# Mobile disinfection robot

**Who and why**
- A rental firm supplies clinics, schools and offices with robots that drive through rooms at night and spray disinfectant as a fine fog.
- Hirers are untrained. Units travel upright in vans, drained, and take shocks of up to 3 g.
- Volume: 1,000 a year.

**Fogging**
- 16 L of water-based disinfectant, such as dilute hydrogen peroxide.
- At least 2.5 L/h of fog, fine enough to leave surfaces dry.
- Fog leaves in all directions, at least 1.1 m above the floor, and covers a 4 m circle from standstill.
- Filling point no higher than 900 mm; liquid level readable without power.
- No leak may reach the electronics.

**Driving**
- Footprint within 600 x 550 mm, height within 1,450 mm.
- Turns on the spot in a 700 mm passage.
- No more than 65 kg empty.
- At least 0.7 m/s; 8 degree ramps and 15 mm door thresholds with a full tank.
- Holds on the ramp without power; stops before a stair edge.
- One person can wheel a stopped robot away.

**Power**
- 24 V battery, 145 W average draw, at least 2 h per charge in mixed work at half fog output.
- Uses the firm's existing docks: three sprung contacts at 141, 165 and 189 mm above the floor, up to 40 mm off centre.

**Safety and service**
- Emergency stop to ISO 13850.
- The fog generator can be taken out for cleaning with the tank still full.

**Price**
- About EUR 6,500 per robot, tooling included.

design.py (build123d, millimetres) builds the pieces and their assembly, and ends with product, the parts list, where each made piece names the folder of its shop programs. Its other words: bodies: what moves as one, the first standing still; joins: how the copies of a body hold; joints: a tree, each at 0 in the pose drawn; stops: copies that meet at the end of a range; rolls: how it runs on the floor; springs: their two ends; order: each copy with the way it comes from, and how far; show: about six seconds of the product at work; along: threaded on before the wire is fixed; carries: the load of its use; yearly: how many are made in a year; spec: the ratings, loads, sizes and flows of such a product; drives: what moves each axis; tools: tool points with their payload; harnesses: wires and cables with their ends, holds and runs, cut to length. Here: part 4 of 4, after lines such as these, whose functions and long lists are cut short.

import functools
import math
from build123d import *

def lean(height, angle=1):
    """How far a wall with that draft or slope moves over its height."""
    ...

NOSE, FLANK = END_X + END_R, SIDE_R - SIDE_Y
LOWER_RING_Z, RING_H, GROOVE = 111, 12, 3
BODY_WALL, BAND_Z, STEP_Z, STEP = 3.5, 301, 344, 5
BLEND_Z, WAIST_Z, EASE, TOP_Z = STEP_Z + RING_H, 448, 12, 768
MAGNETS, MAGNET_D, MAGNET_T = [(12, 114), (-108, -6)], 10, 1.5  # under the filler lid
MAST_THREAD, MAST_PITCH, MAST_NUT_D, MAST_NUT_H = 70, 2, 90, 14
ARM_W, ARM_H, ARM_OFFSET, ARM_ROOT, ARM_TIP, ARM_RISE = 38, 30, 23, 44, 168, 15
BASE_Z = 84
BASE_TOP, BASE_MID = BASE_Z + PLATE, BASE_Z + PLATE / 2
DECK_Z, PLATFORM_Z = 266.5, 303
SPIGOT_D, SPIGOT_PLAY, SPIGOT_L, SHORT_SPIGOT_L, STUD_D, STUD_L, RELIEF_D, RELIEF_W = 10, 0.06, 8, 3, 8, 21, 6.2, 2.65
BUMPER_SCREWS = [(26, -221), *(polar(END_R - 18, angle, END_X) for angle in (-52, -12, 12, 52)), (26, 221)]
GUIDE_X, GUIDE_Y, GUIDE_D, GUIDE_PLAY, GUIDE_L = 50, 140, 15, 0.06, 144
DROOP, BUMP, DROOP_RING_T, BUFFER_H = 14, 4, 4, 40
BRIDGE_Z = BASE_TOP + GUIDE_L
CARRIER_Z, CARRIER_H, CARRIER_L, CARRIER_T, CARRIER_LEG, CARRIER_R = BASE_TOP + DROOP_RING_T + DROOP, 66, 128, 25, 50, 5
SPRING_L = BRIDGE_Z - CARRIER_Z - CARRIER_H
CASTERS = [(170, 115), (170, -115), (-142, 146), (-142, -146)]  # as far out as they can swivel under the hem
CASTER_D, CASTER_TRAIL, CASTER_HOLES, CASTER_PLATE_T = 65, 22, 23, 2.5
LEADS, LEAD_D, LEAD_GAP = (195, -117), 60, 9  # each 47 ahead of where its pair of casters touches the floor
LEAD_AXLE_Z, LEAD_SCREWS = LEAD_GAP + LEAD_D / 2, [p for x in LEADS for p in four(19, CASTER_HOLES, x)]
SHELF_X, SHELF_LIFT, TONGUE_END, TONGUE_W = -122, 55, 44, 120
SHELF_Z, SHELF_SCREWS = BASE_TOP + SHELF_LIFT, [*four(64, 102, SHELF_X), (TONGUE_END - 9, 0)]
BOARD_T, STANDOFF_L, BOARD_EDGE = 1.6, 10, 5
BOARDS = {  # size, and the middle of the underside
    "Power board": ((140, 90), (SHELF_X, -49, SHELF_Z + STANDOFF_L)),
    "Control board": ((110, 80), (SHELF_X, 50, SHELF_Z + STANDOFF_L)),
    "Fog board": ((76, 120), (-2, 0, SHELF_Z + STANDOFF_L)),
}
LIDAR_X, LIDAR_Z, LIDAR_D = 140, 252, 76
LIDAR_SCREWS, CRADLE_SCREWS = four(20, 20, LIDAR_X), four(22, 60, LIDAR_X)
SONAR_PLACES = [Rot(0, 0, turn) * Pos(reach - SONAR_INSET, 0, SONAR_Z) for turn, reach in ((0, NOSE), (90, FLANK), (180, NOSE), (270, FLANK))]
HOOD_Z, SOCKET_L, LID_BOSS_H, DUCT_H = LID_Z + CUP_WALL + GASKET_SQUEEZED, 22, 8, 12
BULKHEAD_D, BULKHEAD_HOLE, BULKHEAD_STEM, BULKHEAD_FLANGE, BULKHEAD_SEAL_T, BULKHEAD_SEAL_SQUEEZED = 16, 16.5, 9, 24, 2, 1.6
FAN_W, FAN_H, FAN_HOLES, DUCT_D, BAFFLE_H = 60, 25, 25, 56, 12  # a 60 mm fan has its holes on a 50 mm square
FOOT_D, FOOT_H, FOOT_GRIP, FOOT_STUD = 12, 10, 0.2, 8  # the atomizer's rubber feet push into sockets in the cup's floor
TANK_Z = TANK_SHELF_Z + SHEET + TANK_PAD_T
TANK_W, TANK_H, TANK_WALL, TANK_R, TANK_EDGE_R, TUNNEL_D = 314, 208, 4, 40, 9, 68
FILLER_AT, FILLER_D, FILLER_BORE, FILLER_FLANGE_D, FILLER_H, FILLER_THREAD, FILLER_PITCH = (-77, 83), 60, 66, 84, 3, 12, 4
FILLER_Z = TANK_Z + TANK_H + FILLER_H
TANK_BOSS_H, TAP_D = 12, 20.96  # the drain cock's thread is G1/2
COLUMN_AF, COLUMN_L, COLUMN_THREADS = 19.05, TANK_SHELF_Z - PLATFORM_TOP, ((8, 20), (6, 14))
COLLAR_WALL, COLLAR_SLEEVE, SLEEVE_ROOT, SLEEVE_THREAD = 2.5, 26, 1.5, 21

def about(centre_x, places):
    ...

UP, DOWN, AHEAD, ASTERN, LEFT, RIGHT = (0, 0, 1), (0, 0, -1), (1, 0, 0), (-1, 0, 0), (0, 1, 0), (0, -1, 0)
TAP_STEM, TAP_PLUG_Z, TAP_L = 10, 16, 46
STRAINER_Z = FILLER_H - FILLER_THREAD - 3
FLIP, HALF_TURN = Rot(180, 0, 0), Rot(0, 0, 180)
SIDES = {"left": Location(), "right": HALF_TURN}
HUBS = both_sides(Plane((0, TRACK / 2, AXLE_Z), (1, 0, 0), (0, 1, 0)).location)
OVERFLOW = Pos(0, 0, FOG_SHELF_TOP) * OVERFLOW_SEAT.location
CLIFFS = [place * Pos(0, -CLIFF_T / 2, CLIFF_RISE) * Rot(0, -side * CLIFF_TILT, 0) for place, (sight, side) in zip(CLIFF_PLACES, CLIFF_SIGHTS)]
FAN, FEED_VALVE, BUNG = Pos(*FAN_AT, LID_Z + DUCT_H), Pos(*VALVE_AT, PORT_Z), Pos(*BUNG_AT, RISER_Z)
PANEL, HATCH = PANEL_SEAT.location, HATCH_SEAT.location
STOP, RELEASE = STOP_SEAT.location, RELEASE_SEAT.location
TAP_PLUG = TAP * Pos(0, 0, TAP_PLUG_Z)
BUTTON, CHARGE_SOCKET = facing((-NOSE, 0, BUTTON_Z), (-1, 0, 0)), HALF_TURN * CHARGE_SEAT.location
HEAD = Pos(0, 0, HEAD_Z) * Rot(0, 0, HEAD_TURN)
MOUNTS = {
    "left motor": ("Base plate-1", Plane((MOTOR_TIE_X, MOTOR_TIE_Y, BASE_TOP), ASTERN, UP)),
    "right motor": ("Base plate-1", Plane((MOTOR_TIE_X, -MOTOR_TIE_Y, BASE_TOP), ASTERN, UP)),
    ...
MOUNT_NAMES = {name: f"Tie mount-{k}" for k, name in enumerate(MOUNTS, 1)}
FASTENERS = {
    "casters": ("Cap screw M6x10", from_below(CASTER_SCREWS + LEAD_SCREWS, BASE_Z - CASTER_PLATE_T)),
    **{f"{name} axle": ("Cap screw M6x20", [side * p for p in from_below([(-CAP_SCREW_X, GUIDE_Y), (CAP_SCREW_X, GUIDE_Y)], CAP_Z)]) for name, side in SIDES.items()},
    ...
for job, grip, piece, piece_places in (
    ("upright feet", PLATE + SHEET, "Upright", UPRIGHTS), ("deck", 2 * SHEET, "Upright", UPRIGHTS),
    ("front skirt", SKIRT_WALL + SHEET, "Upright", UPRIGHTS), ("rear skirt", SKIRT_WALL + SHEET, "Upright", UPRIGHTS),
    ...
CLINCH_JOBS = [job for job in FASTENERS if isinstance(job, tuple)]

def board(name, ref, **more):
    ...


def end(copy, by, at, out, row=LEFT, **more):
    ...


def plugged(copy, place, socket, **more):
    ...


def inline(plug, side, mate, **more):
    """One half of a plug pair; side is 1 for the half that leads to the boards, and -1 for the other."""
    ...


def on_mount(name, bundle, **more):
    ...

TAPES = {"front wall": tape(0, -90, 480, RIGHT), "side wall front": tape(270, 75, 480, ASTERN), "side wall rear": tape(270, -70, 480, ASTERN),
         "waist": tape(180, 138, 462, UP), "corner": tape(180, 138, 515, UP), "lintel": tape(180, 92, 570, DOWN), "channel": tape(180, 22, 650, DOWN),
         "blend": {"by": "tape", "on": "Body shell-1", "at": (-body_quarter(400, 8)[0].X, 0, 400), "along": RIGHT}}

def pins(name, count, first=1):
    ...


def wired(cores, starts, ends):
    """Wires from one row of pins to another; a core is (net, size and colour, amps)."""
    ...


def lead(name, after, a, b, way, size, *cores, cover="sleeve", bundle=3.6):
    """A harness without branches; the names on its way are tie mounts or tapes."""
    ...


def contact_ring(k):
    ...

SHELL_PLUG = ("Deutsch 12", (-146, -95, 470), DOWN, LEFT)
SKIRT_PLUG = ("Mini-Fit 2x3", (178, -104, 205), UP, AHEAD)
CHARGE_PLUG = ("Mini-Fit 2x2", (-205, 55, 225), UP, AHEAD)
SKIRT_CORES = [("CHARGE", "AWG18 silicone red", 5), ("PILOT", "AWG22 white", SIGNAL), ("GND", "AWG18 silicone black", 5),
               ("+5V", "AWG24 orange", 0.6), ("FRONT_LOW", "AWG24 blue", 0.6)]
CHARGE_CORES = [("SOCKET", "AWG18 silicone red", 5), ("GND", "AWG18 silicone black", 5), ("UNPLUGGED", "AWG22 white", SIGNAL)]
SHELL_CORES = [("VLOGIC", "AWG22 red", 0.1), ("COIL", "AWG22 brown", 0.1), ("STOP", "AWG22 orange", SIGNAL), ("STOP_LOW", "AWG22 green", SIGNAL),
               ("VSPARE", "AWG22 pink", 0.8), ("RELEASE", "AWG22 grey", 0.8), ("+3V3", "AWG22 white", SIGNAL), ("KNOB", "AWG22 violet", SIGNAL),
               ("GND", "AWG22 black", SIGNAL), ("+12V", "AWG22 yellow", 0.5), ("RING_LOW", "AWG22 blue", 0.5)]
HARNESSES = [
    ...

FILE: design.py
    {"name": "Front skirt loom", "after": "Lower light strip-1",
     "ends": {**{name: contact_ring(k) for k, name in enumerate(("minus", "pilot", "plus"))},
              "strip": end("Lower light strip-1", "lead", (NOSE - 9, 0, LOWER_RING_Z), ASTERN, pitch=1.5),
              "plug": inline(SKIRT_PLUG, -1, "Front loom.plug", after="@front skirt", fitted_in_place=True)},
     "holds": {"skirt": on_mount("skirt", 6)},
     "runs": [["minus", 95, "skirt"], ["pilot", 75, "skirt"], ["plus", 60, "skirt"], {"via": ["strip", 150, (236, -55, 125), "skirt"], "cover": "twisted"},
              {"via": ["skirt", 330, (226, -100, 246), (204, -134, 205), (192, -146, 135), (182, -125, 106), (178, -104, 135), "plug"], "cover": "braid"}],
     "wires": wired(SKIRT_CORES, pins("plug", 5), ["plus.1", "pilot.1", "minus.1", *pins("strip", 2)])},
    lead("Power button lead", "@deck", board("Power", "J5"), plugged("Power button-1", BUTTON, ("spade 2.8", (0, 0, -30), DOWN, AHEAD), pitch=7),
         [370, (-186, -85, 235), (-192, -130, 215), (-198, -132, 130), (-220, -90, 110), (-208, -40, 150)], "AWG22",
         ("VKEY", "red", 2), ("VLOGIC", "orange", 2), cover="twisted"),
    lead("Rear light lead", "Lower light strip-2", board("Control", "J10", after="@rear skirt", keyed="side label"),
         end("Lower light strip-2", "lead", (9 - NOSE, 0, LOWER_RING_Z), AHEAD, pitch=1.5),
         [410, (-176, 85, 235), (-190, 130, 215), (-198, 132, 130), (-224, 85, 115), (-240, 30, 125)], "AWG24",
         ("+5V", "orange", 0.6), ("REAR_LOW", "blue", 0.6), cover="twisted"),
    {**lead("Charge lead", "@deck", board("Power", "J11"), inline(CHARGE_PLUG, 1, "Charge tail.b"), [140, "charger", 70], "AWG18 silicone", cover="twisted", bundle=4.6),
     "wires": wired(CHARGE_CORES, ["a.1", "a.4", "a.3"], pins("b", 3))},
    {**lead("Charge tail", "Socket nut-1", plugged("Charge socket-1", CHARGE_SOCKET, ("solder", (0, 0, -14), DOWN, AHEAD), pitch=4),
            inline(CHARGE_PLUG, -1, "Charge lead.b", after="@rear skirt"), [190, (-224, 85, 172), (-216, 112, 205), (-208, 88, 208), (-205, 68, 190)], "AWG18 silicone", cover="twisted"),
     "wires": wired(CHARGE_CORES, pins("a", 3), pins("b", 3))},
    {"name": "Shell loom", "after": "Stop nut-1",
     "ends": {"plug": inline(SHELL_PLUG, -1, "Trunk.shell", keyed="key B", after="@body", fitted_in_place=True),
              "stop": plugged("Stop switch-1", STOP, ("solder", (0, 0, -28), DOWN, AHEAD), pitch=4.5),
              "release": plugged("Release button-1", RELEASE, ("solder", (0, 0, -30), DOWN, AHEAD), pitch=7),
              "knob": plugged("Potentiometer-1", PANEL, ("solder", (0, -14, -4), RIGHT, AHEAD), pitch=5),
              "ring": end("Upper light ring-1", "lead", (STEP - NOSE, 0, STEP_Z + RING_H / 2), AHEAD, pitch=1.6)},
     "holds": TAPES,
     "runs": [{"via": way, "cover": "twisted"} for way in (
         ["knob", 100, "front wall", 150, "side wall front", 147, "side wall rear", 125, "corner"],
         ["ring", 85, (-230, 12, 372), "blend", 192, (-185, -90, 405), "waist", 55, "corner"],
         ["stop", 75, "channel", 120, "lintel"], ["release", 140, (-155, -22, 600), "lintel"], ["lintel", 90, "plug"], ["corner", 80, (-162, -118, 530), "plug"])],
     "wires": wired(SHELL_CORES, pins("plug", 11), pins("stop", 4) + pins("release", 2) + pins("knob", 3) + pins("ring", 2))},
]

# ---------------------------------------------------------------- product

def each(name, count, first=1):
    return [f"{name}-{k}" for k in range(first, first + count)]


def names_of(job):
    """The copies that a fastening job uses."""
    jobs, part = list(FASTENERS), FASTENERS[job][0]
    before = sum(len(FASTENERS[j][1]) for j in jobs[:jobs.index(job)] if FASTENERS[j][0] == part)
    return each(part, len(FASTENERS[job][1]), before + 1)


def out_of(place):
    return tuple(round(v, 6) for v in place.z_axis.direction)


def put(names, way=(0, 0, 1), travel=250):
    return {"put": [names] if isinstance(names, str) else names, "from": way, "travel": travel}


def fit(job, travel=20):
    """The steps of a fastening job, one for each direction."""
    ways = [out_of(place) for place in FASTENERS[job][1]]
    return [put([name for name, w in zip(names_of(job), ways) if w == way], way, travel) for way in dict.fromkeys(ways)]


def stick_mounts(copy, which=""):
    names = [name for name, (on, plane) in MOUNTS.items() if on == copy and name.startswith(which)]
    return put([MOUNT_NAMES[name] for name in names], out_of(MOUNTS[names[0]][1].location), 10)


def group(name, first, *steps):
    return {"group": name, "steps": [{"put": [first]}, *steps]}


def clinch_nuts(copy):
    return [step for job in CLINCH_JOBS if job[0] == copy for step in fit(job, 5)]


def clinched(names, way=UP):
    """Sheet pieces get their clinch nuts at the press, and are then put in place."""
    return [step for name in names for step in (group(f"{name} with nuts", name, *clinch_nuts(name)), put(f"@{name} with nuts", way))]


def made(name, material, finish, **more):
    return {name: {"folder": name.lower().replace(" ", "_"), "material": material, "finish": finish, **more}}


def unit(title, material, finish, grams, *threads):
    return {"bought": title, "material": material, "finish": finish, "grams": grams, **({"threads": list(threads)} if threads else {})}


def male(d, pitch, z0, z1, at=(0, 0)):
    return {"male": True, "d": d, "pitch": pitch, "from": [*at, z0], "to": [*at, z1]}


def female(d, pitch, z0, z1, at=(0, 0)):
    return {**male(d, pitch, z0, z1, at), "male": False}


def stud_threads(length, top_spigot):
    return [male(STUD_D, 1.25, -SPIGOT_L - RELIEF_W, -STUD_L), male(STUD_D, 1.25, length + top_spigot + RELIEF_W, length + STUD_L)]


WHITE, BLACK, FRAME_PAINT, LIGHT = "#f2f2f4 plastic", "black plastic", "black paint", "#3c9bff plastic"
STEEL, SHEET_STEEL, STAINLESS, ALUMINIUM = "mild steel S235", "steel DC01", "stainless steel 304", "aluminium 6061-T6"
HUB_MOTOR = "6.5 inch brushless hub servo motor 24 V 150 W, 6 Nm, with solid tyre, two 6003-2RS bearings, 6 Nm spring-applied brake, Hall sensors and 1024-line encoder"
CASTER = "swivel castor 65 mm with ball race and PU tread, 60 kg"
LEADING_WHEEL = "fixed castor 60 mm with PU tread, 60 kg"
LIDAR = "360 degree lidar 25 m with brushless motor, 5 V 2.5 W, USB lead"
SONAR = "ultrasonic range sensor 5 V, 0.25 to 2.5 m, M24 stem"
AXIAL_FAN = "IP68 axial fan 60 x 25 with brushless motor, 12 V 8 W, 80 m3/h free, 300 Pa shut"
POT = "potentiometer 10k, 16 mm, flatted shaft"
STOP_BUTTON = "emergency stop switch 22 mm, latching, two opening contacts 24 V 3 A"
COCK = "hand drain cock G1/2, PP, 7.5 mm bore, with union for 12 mm hose"
FLOAT_SWITCH = "reed float switch M8, PP, with gasket"
SPONGE = "foam"  # closed-cell EPDM sponge
POST_L = PLATFORM_Z - BASE_TOP

PIECES = {
    **made("Base plate", STEEL, FRAME_PAINT),
    **made("Post", "free-cutting steel 11SMnPb30", "blackened steel", threads=stud_threads(POST_L, SHORT_SPIGOT_L)),
    **made("Guide", "stainless steel 303", "stainless steel", threads=stud_threads(GUIDE_L, SPIGOT_L)),
    **made("Droop ring", "rubber NBR", "black rubber"),
    **made("Wheel carrier", ALUMINIUM, "aluminium"),
    **made("Axle cap", "structural steel S355", "zinc steel"),
    **made("Wheel spring", "spring steel", "blackened steel"),
    **made("Spring bridge", STEEL, "zinc steel"),
    **made("Bumper plate", STEEL, FRAME_PAINT),
    **made("Bumper spacer", ALUMINIUM, "aluminium"),
    **made("Battery pad", "foam", "black foam"),
    **made("Battery cover", SHEET_STEEL, "zinc steel"),
    **made("Board shelf", SHEET_STEEL, "zinc steel"),
    **made("Power board", "FR4", "green plastic"),
    **made("Control board", "FR4", "green plastic"),
    **made("Fog board", "FR4", "green plastic"),
    **made("Upright", SHEET_STEEL, "zinc steel"),
    **made("Lidar deck", SHEET_STEEL, FRAME_PAINT),
    **made("Lidar cradle", SHEET_STEEL, "zinc steel"),
    **made("Sonar bracket", SHEET_STEEL, "zinc steel"),
    **made("Cliff bracket", SHEET_STEEL, "zinc steel"),
    **made("Platform", STEEL, FRAME_PAINT),
    **made("Column", ALUMINIUM, "aluminium", threads=[female(8, 1.25, 0, COLUMN_THREADS[0][1]), female(6, 1, COLUMN_L, COLUMN_L - COLUMN_THREADS[1][1])]),
    **made("Shell stay", STAINLESS, "stainless steel"),
    **made("Drip tray", "ABS", "grey plastic"),
    **made("Drain pipe", "PVC", "dark grey plastic"),
    **made("Fog shelf", STAINLESS, "stainless steel"),
    **made("Fog cup", "PP", "#dfe3e0 plastic"),
    **made("Cup gasket", SPONGE, "black foam"),
    **made("Fog lid", "PP", "#dfe3e0 plastic"),
    **made("Hood gasket", SPONGE, "black foam"),
    **made("Fog hood", "PP", "#dfe3e0 plastic"),
    **made("Atomizer handle", "stainless steel 316", "stainless steel"),
    **made("Splash guard", "stainless steel 316", "stainless steel"),
    **made("Tank shelf", STAINLESS, "stainless steel"),
    **made("Tank pad", "foam", "black foam"),
    **made("Tank", "HDPE", "#e6e8dc plastic"),
    **made("Tank strap", STAINLESS, "stainless steel"),
    **made("Sight tube", "PVC", "clear"),
    **made("Well seal", SPONGE, "black foam"),
    **made("Riser", "PVC", "grey plastic"),
    **made("Front skirt", "ABS", WHITE),
    **made("Rear skirt", "ABS", WHITE),
    **made("Charging contact", "brass C260", "nickel"),
    **made("Body shell", "ABS", WHITE),
    **made("Level window", "acrylic", "#4a4046 clear"),
    **made("Knob panel", "acrylic", BLACK),
    **made("Knob", "ABS", WHITE),
    **made("Service hatch", "aluminium 5052-H32", "white paint"),
    **made("Filter mat", "foam", "black foam"),
    **made("Drip lip", "PVC", WHITE),
    **made("Tank cover", "ABS", "#383634 plastic"),
    **made("Filler lid", "ABS", "#383634 plastic"),
    **made("Mast nut", "ABS", WHITE, threads=[female(MAST_THREAD, MAST_PITCH, 0, MAST_NUT_H)]),
    **made("Collar", "ABS", WHITE, threads=[male(MAST_THREAD, MAST_PITCH, SLEEVE_THREAD - COLLAR_SLEEVE, -COLLAR_SLEEVE)]),
    **made("Mist pipe", "PVC", WHITE),
    **made("Head neck", "ABS", WHITE),
    **made("Head trough", "ABS", WHITE),
    **made("Head lid", "ABS", WHITE),
    "Hub stator": unit(HUB_MOTOR, "steel", "steel", 1750),
    "Hub bearing": unit(HUB_MOTOR, "steel", "steel", 40),
    "Hub rotor": unit(HUB_MOTOR, "aluminium", "dark grey paint", 1150),
    "Tyre": unit(HUB_MOTOR, "rubber", "black rubber", 420),
    "Caster plate": unit(CASTER, "steel", "zinc steel", 125),
    "Caster fork": unit(CASTER, "steel", "zinc steel", 130),
    "Caster wheel": unit(CASTER, "PA6", "dark grey plastic", 100),
    "Leading fork": unit(LEADING_WHEEL, "steel", "zinc steel", 140),
    "Leading wheel": unit(LEADING_WHEEL, "PA6", "dark grey plastic", 85),
    "Cliff sensor": unit("infrared cliff sensor with background suppression, narrow beam, 5 V 20 mA, set to 530 mm, NPN output, IP67", "ABS", BLACK, 12),
    "Guide bush": unit("PTFE-lined wrapped steel bush 15 x 17 x 15, ISO 3547", "steel", "zinc steel", 5.5),
    "Bump buffer": unit("rubber buffer 25 x 40 with M6 stud", "rubber", "black rubber", 32, male(6, 1, 0, 9)),
    "Safety edge": unit("rubber safety edge 16 x 12 with clip channel, 8k2 end resistor", "rubber EPDM", "black rubber", 150),
    "Cable bushing": unit("nylon cable bushing 22 mm", "PA6", BLACK, 2),
    "Trunk sleeve": unit("sleeve grommet 22 mm", "rubber EPDM", "black rubber", 4),
    "Tie mount": unit("self-adhesive cable tie mount 19 x 19", "PA6", WHITE, 0.8),
    "Wheel driver": unit("two-channel hub servo driver 24 V, 2 x 15 A, CAN, with stop input", "aluminium", "dark grey paint", 450),
    "Speaker": unit("loudspeaker 52 mm, 8 ohm 3 W", "steel", "black paint", 90),
    "Battery": unit("lithium battery pack 24 V 15 Ah, 7S, with protection board, thermistor and 30 A fuse", "PVC", "#2a5caa plastic", 2600),
    "Computer": unit("fanless navigation computer 12 V 15 W with Wi-Fi and audio amplifier", "aluminium", "aluminium", 700,
                     {"male": True, "d": 6.35, "pitch": 0.706, "from": [56, 45, 18], "to": [63, 45, 18]}),
    "Antenna": unit("Wi-Fi stub antenna, SMA", "ABS", BLACK, 7, female(6.35, 0.706, 0, 7)),
    "Shelf spacer": unit("hexagon spacer M5 x 55, male-female", "steel", "zinc steel", 23, male(5, 0.8, 0, -8), female(5, 0.8, SHELF_LIFT, SHELF_LIFT - 12)),
    "Lidar base": unit(LIDAR, "aluminium", "black paint", 120, *[female(3, 0.5, 0, 8, at) for at in about(LIDAR_X, LIDAR_SCREWS)]),
    "Lidar head": unit(LIDAR, "PC", BLACK, 70),
    "Sonar": unit(SONAR, "ABS", BLACK, 35, male(24, 1.5, 0, -16)),
    "Sonar face": unit(SONAR, "aluminium", "#77797b paint", 7),
    "Sonar nut": unit("lock nut M24 x 1.5", "PA6", BLACK, 2, female(24, 1.5, 0, 5)),
    "Converter": unit("potted step-up converter 24 V to 36 V, 4 A", "aluminium", "aluminium", 160),
    "Return pump": unit("diaphragm pump 12 V 4 W, 0.8 L/min, with check valves, IP65", "PP", "grey plastic", 130),
    "Atomizer": unit("four-disc ultrasonic atomizer 36 V 3.2 A, 3 L/h, with dry-run and heat cut-out", STAINLESS, "stainless steel", 750),
    "Atomizer foot": unit("rubber foot 12 x 10 with M4 stud of 316 stainless", "rubber EPDM", "black rubber", 3, male(4, 0.7, 0, FOOT_STUD)),
    "Cable bung": unit("slit cable bung 22 mm", "rubber EPDM", "black rubber", 5),
    "Leak probe": unit("potted two-pin leak sensor, self-adhesive", "ABS", BLACK, 8),
    "Fan": unit(AXIAL_FAN, "PBT-GF30", BLACK, 85),
    "Impeller": unit(AXIAL_FAN, "PBT-GF30", BLACK, 30),
    "Feed valve": unit("angle solenoid valve 24 V 4 W, normally shut, direct-acting either way, with separating diaphragm", "PP", "#30343a plastic", 95, male(12, 1.5, 0, -10)),
    "Suction lance": unit("suction lance M12 with elbow for 8 mm hose", "PP", WHITE, 7, male(12, 1.5, 0, -LID_BOSS_H)),
    "Float switch": unit(f"{FLOAT_SWITCH}, 42 mm stem", "PP", WHITE, 10, male(8, 1.25, 0, -12)),
    "Cup float switch": unit(f"{FLOAT_SWITCH}, 65 mm stem", "PP", WHITE, 12, male(8, 1.25, 0, -12)),
    "High float switch": unit(f"{FLOAT_SWITCH}, 52 mm stem, opens on rising", "PP", WHITE, 11, male(8, 1.25, 0, -12)),
    "Float nut": unit("lock nut M8, PP", "PP", WHITE, 0.4, female(8, 1.25, 0, 4)),
    "Tank elbow": unit("spin-weld elbow for 8 mm hose", "HDPE", WHITE, 4),
    "Valve boss": unit("spin-weld boss M12 x 1.5", "HDPE", WHITE, 3, female(12, 1.5, -TANK_BOSS_H, -1.5)),
    "Drain boss": unit("spin-weld boss G1/2", "HDPE", WHITE, 5, female(TAP_D, 1.814, -TANK_BOSS_H, -1.5)),
    "Valve seal": unit("flat seal 12 x 18 x 2", "rubber EPDM", "black rubber", 0.3),
    "Drain seal": unit("flat seal 21 x 26 x 2", "rubber EPDM", "black rubber", 0.4),
    "Overflow elbow": unit("bulkhead elbow M16 x 1.5 for 12 mm hose, PP", "PP", WHITE, 8, male(BULKHEAD_D, 1.5, 0, BULKHEAD_STEM)),
    "Overflow seal": unit("flat seal 16 x 24 x 2", "rubber EPDM", "black rubber", 0.6),
    "Overflow nut": unit("back nut M16 x 1.5, PP", "PP", WHITE, 1, female(BULKHEAD_D, 1.5, 0, 5)),
    "Tray outlet": unit("flanged tray outlet for 20 mm pipe", "ABS", "dark grey plastic", 3),
    "Gauge elbow": unit("push-in tank elbow with socket for 10 mm tube", "PVC", "grey plastic", 5),
    "Gauge grommet": unit("tank grommet 10 x 14", "rubber EPDM", "black rubber", 1),
    "Gauge ball": {**unit("hollow float ball 7 mm", "PP", "red plastic", 0.1), "rattles": True},
    "Filler neck": unit("flush spin-weld filler neck 60 mm", "HDPE", WHITE, 18, female(FILLER_D, FILLER_PITCH, FILLER_H, STRAINER_Z + 2)),
    "Strainer": unit("filler basket strainer 50 mm, 0.3 mm mesh", "PP", WHITE, 8),
    "Filler cap": unit("vented screw plug 60 mm with grip bar and sealing lip", "HDPE", "blue plastic", 22, male(FILLER_D, FILLER_PITCH, 0, -FILLER_THREAD)),
    "Lower light strip": unit("blue LED neon strip 5 V 3 W, self-adhesive, 800 mm", "TPU", LIGHT, 45),
    "Upper light ring": unit("blue LED neon ring 12 V 6 W, self-adhesive, 1590 mm", "TPU", LIGHT, 110),
    "Weld stud": unit("weld stud M4 x 14, brass", "brass C260", "nickel", 1.6, male(4, 0.7, -1, -14)),
    "Power button": unit("latching push switch 19 mm, 36 V 5 A", STAINLESS, "stainless steel", 22, male(18.9, 1, 0, -18)),
    "Release button": unit("momentary push switch 19 mm, 36 V 5 A, IP65", STAINLESS, "stainless steel", 22, male(18.9, 1, 0, -18)),
    "Charge socket": unit("keyed three-pin panel socket GX16, 7 A, with screw cap", "zinc", "nickel", 12, male(15.9, 1, 0, -10)),
    "Socket nut": unit("panel nut M16 x 1", "brass", "nickel", 2.8, female(15.9, 1, 0, 3)),
    "Button nut": unit("panel nut M19 x 1", "brass", "nickel", 3.5, female(18.9, 1, 0, 3)),
    "Potentiometer": unit(POT, "zinc", "zinc steel", 6, male(7, 0.75, 0, 6.5)),
    "Potentiometer shaft": unit(POT, "aluminium", "aluminium", 2),
    "Potentiometer nut": unit("panel nut M7 x 0.75", "brass", "nickel", 0.8, female(7, 0.75, 0, 2)),
    "Stop switch": unit(STOP_BUTTON, "PA6", "yellow plastic", 25, male(22, 1.5, 0, -12)),
    "Stop mushroom": unit(STOP_BUTTON, "PA6", "red plastic", 12),
    "Stop nut": unit("panel nut M22 x 1.5", "PA6", BLACK, 2, female(22, 1.5, 0, 6)),
    "Drain tap": unit(COCK, "PP", WHITE, 20, male(TAP_D, 1.814, 0, -TAP_STEM)),
    "Drain plug": unit(COCK, "PP", "blue plastic", 6),
    "Riser seal": {"bought": "ORING 58x3", "material": "rubber FKM"},
    "Magnet": {"bought": f"MAGNET {MAGNET_D}x{MAGNET_T}"},
    "Thumbscrew M4x16": unit("knurled thumb screw M4 x 16 with 36 mm collar, stainless", STAINLESS, "stainless steel", 28, male(4, 0.7, 0, -16)),
    "Countersunk M5x16": {"bought": "ISO10642 M5x16"},
    **{f"Cap screw {size}": {"bought": f"ISO4762 {size}"} for size in ("M6x10", "M6x20", "M5x30", "M3x14")},
    **{f"Screw {size}": {"bought": f"ISO7380 {size}", "finish": "stainless steel"} for size in ("M3x6", "M4x6", "M4x8", "M4x10", "M4x12", "M5x8", "M6x12")},
    "Tapping screw": {"bought": "TAPPING 3.5x9.5", "material": "stainless steel 316", "finish": "stainless steel"},
    "Fan screw": {"bought": "TAPPING 3.5x32", "material": "stainless steel 316", "finish": "stainless steel"},
    "Clinch nut M4": {"bought": "CLINCH M4", "material": "stainless steel 420", "finish": "stainless steel"},
    "Clinch nut M5": {"bought": "CLINCH M5"},
    "Nut M4": {"bought": "ISO4032 M4"},
    "Stainless nut M4": {"bought": "ISO4032 M4", "material": "stainless steel 316", "finish": "stainless steel"},
    "Lock nut M8": {"bought": "ISO7040 M8"},
    **{f"Washer {size}": {"bought": f"ISO7089 {size}"} for size in ("M4", "M8")},
    "Standoff": {"bought": f"STANDOFF M3x{STANDOFF_L}"},
    "Insert": {"bought": "INSERT M3x4"},
}


def hinge(name, on, moves, at, axis, **more):
    return {"name": name, "type": "hinge", "on": on, "moves": moves, "at": tuple(at), "axis": tuple(axis), **more}


def slide(*where, **more):
    return {**hinge(*where, **more), "type": "slide"}


BODIES = {
    "chassis": ["Base plate-1"],  # the mast unscrews for shipping, and floats, push buttons, valves and pump move in themselves
    "lidar head": ["Lidar head-1"],
    "impeller": ["Impeller-1"],
    "knob": ["Knob-1", "Potentiometer shaft-1"],
    "stop button": ["Stop mushroom-1"],
    "tap plug": ["Drain plug-1"],
    "leading wheel 1": ["Leading wheel-1"],
    "leading wheel 2": ["Leading wheel-2"],
    "cover": ["Filler lid-1", "Magnet-3", "Magnet-4"],
    "filler cap": ["Filler cap-1"],
}
LID_LIFT = 60
JOINTS = [
    hinge("lidar", "chassis", "lidar head", (LIDAR_X, 0, LIDAR_Z + 25), (0, 0, 1)),
    hinge("fan", "chassis", "impeller", (FAN * Pos(0, 0, FAN_H / 2)).position, UP),
    hinge("fog knob", "chassis", "knob", PANEL.position, out_of(PANEL), range=[-135, 135], holds_by=["Potentiometer-1", "Potentiometer shaft-1"]),
    slide("stop", "chassis", "stop button", STOP.position, out_of(STOP), range=[-4, 0], holds_by=["Stop switch-1", "Stop mushroom-1"]),
    hinge("drain", "chassis", "tap plug", TAP_PLUG.position, TAP_PLUG.y_axis.direction, range=[0, 90], holds_by=["Drain tap-1", "Drain plug-1"]),
    *[hinge(f"leading wheel {k}", "chassis", f"leading wheel {k}", (x, 0, LEAD_AXLE_Z), LEFT) for k, x in enumerate(LEADS, 1)],
    # For filling, the lid is lifted off its magnets and the cap unscrewed; the mast stays on.
    slide("cover", "chassis", "cover", (*FILLER_AT, TOP_Z), UP, range=[0, LID_LIFT], loose=True),
    {**hinge("filler cap", "chassis", "filler cap", (*FILLER_AT, FILLER_Z), UP), "type": "screw", "pitch": FILLER_PITCH,
     "range": [0, 360 * FILLER_THREAD / FILLER_PITCH], "comes_out": True, "after": {"cover": LID_LIFT}},
]
DRIVES = [
    {"joint": "lidar", "by": ["Lidar base-1", "Lidar head-1"], "rated": 0.01, "peak": 0.02, "speed": 3600},
    {"joint": "fan", "by": ["Fan-1", "Impeller-1"], "rated": 0.004, "peak": 0.008, "speed": 66000},
]
STOPS, SPRINGS, WHEELS, WHEEL_STEPS, WHEEL_JOINS = [], [], [], [], []

for k, (side, turn) in enumerate(SIDES.items(), 1):
    carrier, stator, rotor, tyre = (f"{name}-{k}" for name in ("Wheel carrier", "Hub stator", "Hub rotor", "Tyre"))
    bushes, bearings = each("Guide bush", 4, 4 * k - 3), each("Hub bearing", 2, 2 * k - 1)
    BODIES[f"{side} carrier"] = [carrier, f"Axle cap-{k}", stator, *bearings, *bushes, *names_of(f"{side} axle")]  # the bearings' outer rings turn
    BODIES[f"{side} wheel"] = [rotor, tyre]
    JOINTS += [slide(f"{side} suspension", "chassis", f"{side} carrier", (turn * Pos(GUIDE_X, GUIDE_Y, CARRIER_Z)).position, (0, 0, 1), range=[-DROOP, BUMP]),
               hinge(f"{side} wheel", f"{side} carrier", f"{side} wheel", HUBS[k - 1].position, (0, 1, 0))]
    DRIVES.append({"joint": f"{side} wheel", "by": [stator, rotor], "rated": 6, "peak": 15, "speed": 540})
    STOPS += [{"joint": f"{side} suspension", "at": -DROOP, "between": [carrier, f"Droop ring-{2 * k}"]},
              {"joint": f"{side} suspension", "at": BUMP, "between": [carrier, f"Bump buffer-{k}"]}]
    for name, x in zip(each("Wheel spring", 2, 2 * k - 1), (GUIDE_X, -GUIDE_X)):
        top, foot = (tuple((turn * Pos(x, GUIDE_Y, z)).position) for z in (BRIDGE_Z, BRIDGE_Z - SPRING_L))
        SPRINGS.append({"copy": name, "from": ["chassis", top], "to": [f"{side} carrier", foot]})
    WHEELS.append([f"{side} wheel", tyre])
    WHEEL_JOINS += [[bush, carrier, "press"] for bush in bushes]
    WHEEL_STEPS += [group(f"{side} drive", carrier, put(bushes[::2], DOWN, 50), put(bushes[1::2], travel=50), put([stator, *bearings, rotor, tyre], DOWN),
                          put(f"Axle cap-{k}", DOWN, 100), *fit(f"{side} axle", 30)), put(f"@{side} drive", travel=350)]

for k, (x, y) in enumerate(CASTERS, 1):
    BODIES[f"caster fork {k}"], BODIES[f"caster wheel {k}"] = [f"Caster fork-{k}"], [f"Caster wheel-{k}"]
    JOINTS += [hinge(f"swivel {k}", "chassis", f"caster fork {k}", (x, y, BASE_Z - 10), (0, 0, 1)),
               hinge(f"caster {k}", f"caster fork {k}", f"caster wheel {k}", (x - CASTER_TRAIL, y, CASTER_D / 2), (0, 1, 0))]
    WHEELS.append([f"caster {k}", f"Caster wheel-{k}"])

FLOOR_PORTS = ["Tank elbow-1", "Valve boss-1", "Drain boss-1"]
JOINS = [
    *WHEEL_JOINS,
    *[[MOUNT_NAMES[name], on, "glue"] for name, (on, plane) in MOUNTS.items()],
    *[[stop, "Base plate-1", "glue"] for stop in each("Droop ring", 4)],
    ["Battery pad-1", "Battery-1", "glue"],
    ["Tank pad-1", "Tank shelf-1", "glue"],
    ["Safety edge-1", "Bumper plate-1", "glue"],
    *[[clinch, job[0], "press"] for job in CLINCH_JOBS for clinch in names_of(job)],
    # The bushings hold by small barbs
    *[[bushing, f"{plate}-1", "press"] for bushing, plate in zip(each("Cable bushing", 4), ("Base plate", "Lidar deck", "Lidar deck", "Board shelf"))],
    *[[sleeve, "Platform-1", "press"] for sleeve in each("Trunk sleeve", 2)],
    ["Cable bung-1", "Fog hood-1", "press"],
    *[[foot, "Fog cup-1", "press"] for foot in each("Atomizer foot", 4)],
    *[[standoff, "Board shelf-1", "press"] for standoff in names_of("standoffs")],
    *[[insert, "Body shell-1", "press"] for insert in names_of("inserts")],  # knurled and set hot
    ["Drip tray-1", "Platform-1", "glue"],  # double-sided tape
    ["Tray outlet-1", "Drip tray-1", "glue"],
    ["Drain pipe-1", "Tray outlet-1", "glue"],
    ["Leak probe-1", "Drip tray-1", "glue"],
    *[[port, "Tank-1", "weld"] for port in (*FLOOR_PORTS, "Filler neck-1")],  # spin welds, stopped at the angle that aims elbow, valve and cock
    *[join for k in (1, 2) for join in ([f"Gauge grommet-{k}", "Tank-1", "press"], [f"Gauge elbow-{k}", f"Gauge grommet-{k}", "press"],
                                        ["Sight tube-1", f"Gauge elbow-{k}", "glue"])],
    ["Strainer-1", "Filler neck-1", "rests"],
    ["Well seal-1", "Body shell-1", "glue"],  # self-adhesive
    ["Filter mat-1", "Service hatch-1", "glue"],  # at its rim
    ["Drip lip-1", "Service hatch-1", "glue"],
    *[[magnet, holder, "glue"] for magnet, holder in zip(each("Magnet", 4), ["Body shell-1"] * 2 + ["Filler lid-1"] * 2)],
    *[[f"Weld stud-{k + 1}", f"Charging contact-{k // 2 + 1}", "weld"] for k in range(6)],  # capacitor-discharge stud welds
    ["Lower light strip-1", "Front skirt-1", "glue"],
    ["Lower light strip-2", "Rear skirt-1", "glue"],
    ["Upper light ring-1", "Body shell-1", "glue"],
    ["Level window-1", "Body shell-1", "glue"],
    ["Knob panel-1", "Body shell-1", "glue"],
    ["Knob-1", "Potentiometer shaft-1", "press"],
    # Solvent cement, which also seals the fog's way
    ["Tank cover-1", "Body shell-1", "glue"],
    ["Mast nut-1", "Body shell-1", "glue"],
    ["Mist pipe-1", "Collar-1", "glue"],
    ["Head neck-1", "Mist pipe-1", "glue"],
    ["Head trough-1", "Head neck-1", "glue"],
    ["Head lid-1", "Head trough-1", "glue"],
]

INTO_PANEL, INTO_HATCH, ONTO_CUP = out_of(PANEL * FLIP), out_of(HATCH * FLIP), out_of(OVERFLOW * FLIP)
ORDER = [
    {"put": ["Base plate-1"]},
    put([*each("Guide", 4), *each("Post", 4), "Cable bushing-1"]), *fit("foot washers"), *fit("foot nuts"), stick_mounts("Base plate-1"),
    *clinched(each("Upright", 4)), *fit("upright feet"),
    *[put([f"Caster plate-{k}", f"Caster fork-{k}", f"Caster wheel-{k}"], DOWN) for k in range(1, 5)],
    *[put([f"Leading fork-{k}", f"Leading wheel-{k}"], DOWN) for k in (1, 2)], *fit("casters"),
    put(each("Droop ring", 4)), *WHEEL_STEPS, put(each("Wheel spring", 4)),
    *[step for k in (1, 2) for step in (group(f"bridge {k}", f"Spring bridge-{k}", put(f"Bump buffer-{k}", DOWN, 20)), put(f"@bridge {k}"))],
    *fit("bridge washers"), *fit("bridge nuts"),
    group("bumper", "Bumper plate-1", put("Safety edge-1", AHEAD, 300)),
    put(each("Bumper spacer", len(BUMPER_SCREWS)), DOWN), put("@bumper", DOWN), *fit("bumper", 40),
    put(["Wheel driver-1", "Speaker-1", "Battery-1"]), *fit("driver"), *fit("speaker"),
    put("Battery pad-1"), *clinched(["Battery cover-1"]), *fit("battery cover"), stick_mounts("Battery cover-1"),
    put("Computer-1"), *fit("computer"), put("Antenna-1", AHEAD, 100),
    group("shelf", "Board shelf-1", *clinch_nuts("Board shelf-1"), put(names_of("standoffs"), DOWN, 20), put("Converter-1", DOWN, 40), *fit("converter"),
          put("Cable bushing-4"), stick_mounts("Board shelf-1")),
    put(each("Shelf spacer", len(SHELF_SCREWS))), put("@shelf"), *fit("shelf"),
    put([f"{name}-1" for name in BOARDS]), *[step for name in BOARDS for step in fit(name)],
    group("lidar", "Lidar cradle-1", put(["Lidar base-1", "Lidar head-1"]), *fit("lidar"), stick_mounts("Lidar cradle-1")),
    group("deck", "Lidar deck-1", *clinch_nuts("Lidar deck-1"), put(each("Cable bushing", 2, 2)), stick_mounts("Lidar deck-1"), put("@lidar", DOWN), *fit("cradle"),
          *clinched(each("Sonar bracket", 4), DOWN), *fit("sonar brackets"),
          *[put([f"Sonar-{k}", f"Sonar face-{k}"], tuple(place.x_axis.direction), 60) for k, place in enumerate(SONAR_PLACES, 1)], *fit("sonar nuts")),
    put("@deck"), *fit("deck"),
    group("platform", "Platform-1", put(each("Trunk sleeve", 2)), stick_mounts("Platform-1")),
    put("@platform"), put(each("Column", 4)), *clinched(each("Shell stay", 2)), *fit("stays"), stick_mounts("Shell stay-1"),
    *[step for k, place in enumerate(CLIFFS, 1) for step in (
        group(f"cliff {k}", f"Cliff bracket-{k}", put(f"Cliff sensor-{k}", tuple(-place.y_axis.direction), 30), *fit(f"cliff sensor {k}")), put(f"@cliff {k}"))],
    *fit("cliff brackets"),
    group("tray", "Drip tray-1", put(["Tray outlet-1", "Leak probe-1"]), put("Drain pipe-1", DOWN, 30)), put("@tray", travel=500),
    *clinched(["Fog shelf-1"]), *fit("fog shelf"), stick_mounts("Fog shelf-1", "fog"), stick_mounts("Fog shelf-1", "trap"), put("Return pump-1"), *fit("pump"),
    group("cup", "Fog cup-1", put("Overflow seal-1", ONTO_CUP, 40), put("Overflow elbow-1", ONTO_CUP, 40), put("Overflow nut-1", out_of(OVERFLOW), 20)),
    group("atomizer", "Atomizer-1", put("Atomizer handle-1", AHEAD, 40), put("Atomizer handle-2", ASTERN, 40),
          put(each("Atomizer foot", 4), DOWN, 20), *fit("atomizer")),
    put("@cup"), put("@atomizer"), put("Cup gasket-1"),
    group("lid", "Fog lid-1", put(["Feed valve-1", "Suction lance-1"]), put(["Cup float switch-1", "High float switch-1"], DOWN),
          put(["Fan-1", "Impeller-1"]), *fit("fan", 40)),
    put("@lid"), *fit("fog lid"),
    group("hood", "Fog hood-1", put("Splash guard-1", DOWN, 50), *fit("splash guard", 40)), put("Hood gasket-1"), put("@hood"), *fit("fog hood"),
    put("Cable bung-1"),
    group("tank shelf", "Tank shelf-1", *clinch_nuts("Tank shelf-1"), stick_mounts("Tank shelf-1")),
    put("@tank shelf", travel=300), *fit("tank shelf"), put("Tank pad-1"),
    group("gauge", "Gauge elbow-1", put("Sight tube-1"), put("Gauge ball-1"), put("Gauge elbow-2")),
    group("tank", "Tank-1", put(FLOOR_PORTS, DOWN, 40), put("Filler neck-1"), put("Float switch-1"), put("Float nut-1", DOWN, 40),
          put("Valve seal-1", DOWN, 40), put("Feed valve-2", DOWN, 40), put("Drain seal-1", DOWN, 40), put(["Drain tap-1", "Drain plug-1"], DOWN, 40),
          put(each("Gauge grommet", 2), AHEAD, 40), put("@gauge", AHEAD, 40)),
    put("@tank", travel=300), put(each("Tank strap", 2)), *fit("straps"),
    group("riser", "Riser-1", put("Riser seal-1", DOWN, 20), put("Riser seal-2", travel=20)), put("@riser", travel=300),
    *[group(f"contact {k}", f"Charging contact-{k}", put(each("Weld stud", 2, 2 * k - 1), ASTERN, 20)) for k in (1, 2, 3)],
    group("front skirt", "Front skirt-1", *[put(f"@contact {k}", AHEAD, 30) for k in (1, 2, 3)], *fit("contact washers"), *fit("contact nuts"),
          *fit("lug nuts"), stick_mounts("Front skirt-1"), put("Lower light strip-1", AHEAD, 300)),
    group("rear skirt", "Rear skirt-1", put("Power button-1", ASTERN, 50), put("Button nut-1", AHEAD, 50),
          put("Charge socket-1", out_of(CHARGE_SOCKET), 50), put("Socket nut-1", out_of(CHARGE_SOCKET * FLIP), 50), put("Lower light strip-2", ASTERN, 300)),
    put("@front skirt", AHEAD, 300), *fit("front skirt", 40), *fit("hem"), put("@rear skirt", ASTERN, 300), *fit("rear skirt", 40),
    group("body", "Body shell-1", *fit("inserts"), put("Level window-1", out_of(PANEL), 20), put("Upper light ring-1", travel=450),
          group("panel", "Knob panel-1", put(["Potentiometer-1", "Potentiometer shaft-1"], INTO_PANEL, 30),
                put("Potentiometer nut-1", out_of(PANEL), 30), put("Knob-1", out_of(PANEL), 30)),
          put("@panel", out_of(PANEL), 100), put(["Stop switch-1", "Stop mushroom-1"], out_of(HATCH), 50), put("Release button-1", out_of(HATCH), 50),
          put(["Stop nut-1", "Button nut-2"], INTO_HATCH, 50),
          put(["Mast nut-1", "Well seal-1"], DOWN, 500), put(["Tank cover-1", "Magnet-1", "Magnet-2"])),
    put("@body", travel=500), *fit("body shell"),
    group("hatch", "Service hatch-1", put("Drip lip-1", INTO_HATCH, 50), put("Filter mat-1", INTO_HATCH, 50)),
    put("@hatch", out_of(HATCH), 150), *fit("hatch"),
    put("Strainer-1"), put("Filler cap-1"), group("cover", "Filler lid-1", put(["Magnet-3", "Magnet-4"], DOWN, 20)), put("@cover"),
    group("mast", "Collar-1", put("Mist pipe-1"), put("Head neck-1"), put("Head trough-1"), put("Head lid-1")), put("@mast"),
]

LIQUID_KG = 16
NOZZLE = HEAD * Pos(ARM_TIP - 12, ARM_OFFSET, lean(ARM_TIP - 12 - ARM_ROOT, ARM_RISE) + ARM_H / 2)
FLOWS = [{"of": "air", "bar": 0.002, "in": tuple((FAN * Pos(22, 0, FAN_H - 1)).position), "out": tuple(NOZZLE.position)}]
SWIVELS = [f"swivel {k}" for k in range(1, 5)]

product = {
    "name": "Fogging disinfection robot",
    "yearly": 1000,
    "pieces": PIECES,
    "bodies": BODIES,
    "joins": JOINS,
    "joints": JOINTS,
    "stops": STOPS,
    "springs": SPRINGS,
    "drives": DRIVES,
    "rolls": {"along": [1, 0, 0], "wheels": WHEELS},  # it also steers, and turns on the spot, by its two wheels
    "tools": [{"on": "Tank-1", "at": [0, 0, TANK_Z + TANK_H / 2], "payload_kg": LIQUID_KG}],
    "carries": [{"on": ["Tank-1"], "newtons": round(LIQUID_KG * 9.81)}],
    "harnesses": HARNESSES,
    "order": ORDER,
    "show": [
        {"light": True, "seconds": 0.5},
        {"move": {"fog knob": 135, "lidar": 720}, "seconds": 1},
        {"move": {"roll": 700, "lidar": 2160, "fan": 2880}, "seconds": 2},
        {"move": {**{name: 180 for name in SWIVELS}, "lidar": 2520, "fan": 3600}, "seconds": 0.5},
        {"move": {"roll": 0, "lidar": 3960, "fan": 6480}, "seconds": 2},
    ],
    "spec": {"size": [540, 490, 1300], "grams": 55000, "volts": 24, "watts": 145, "flows": FLOWS},
}
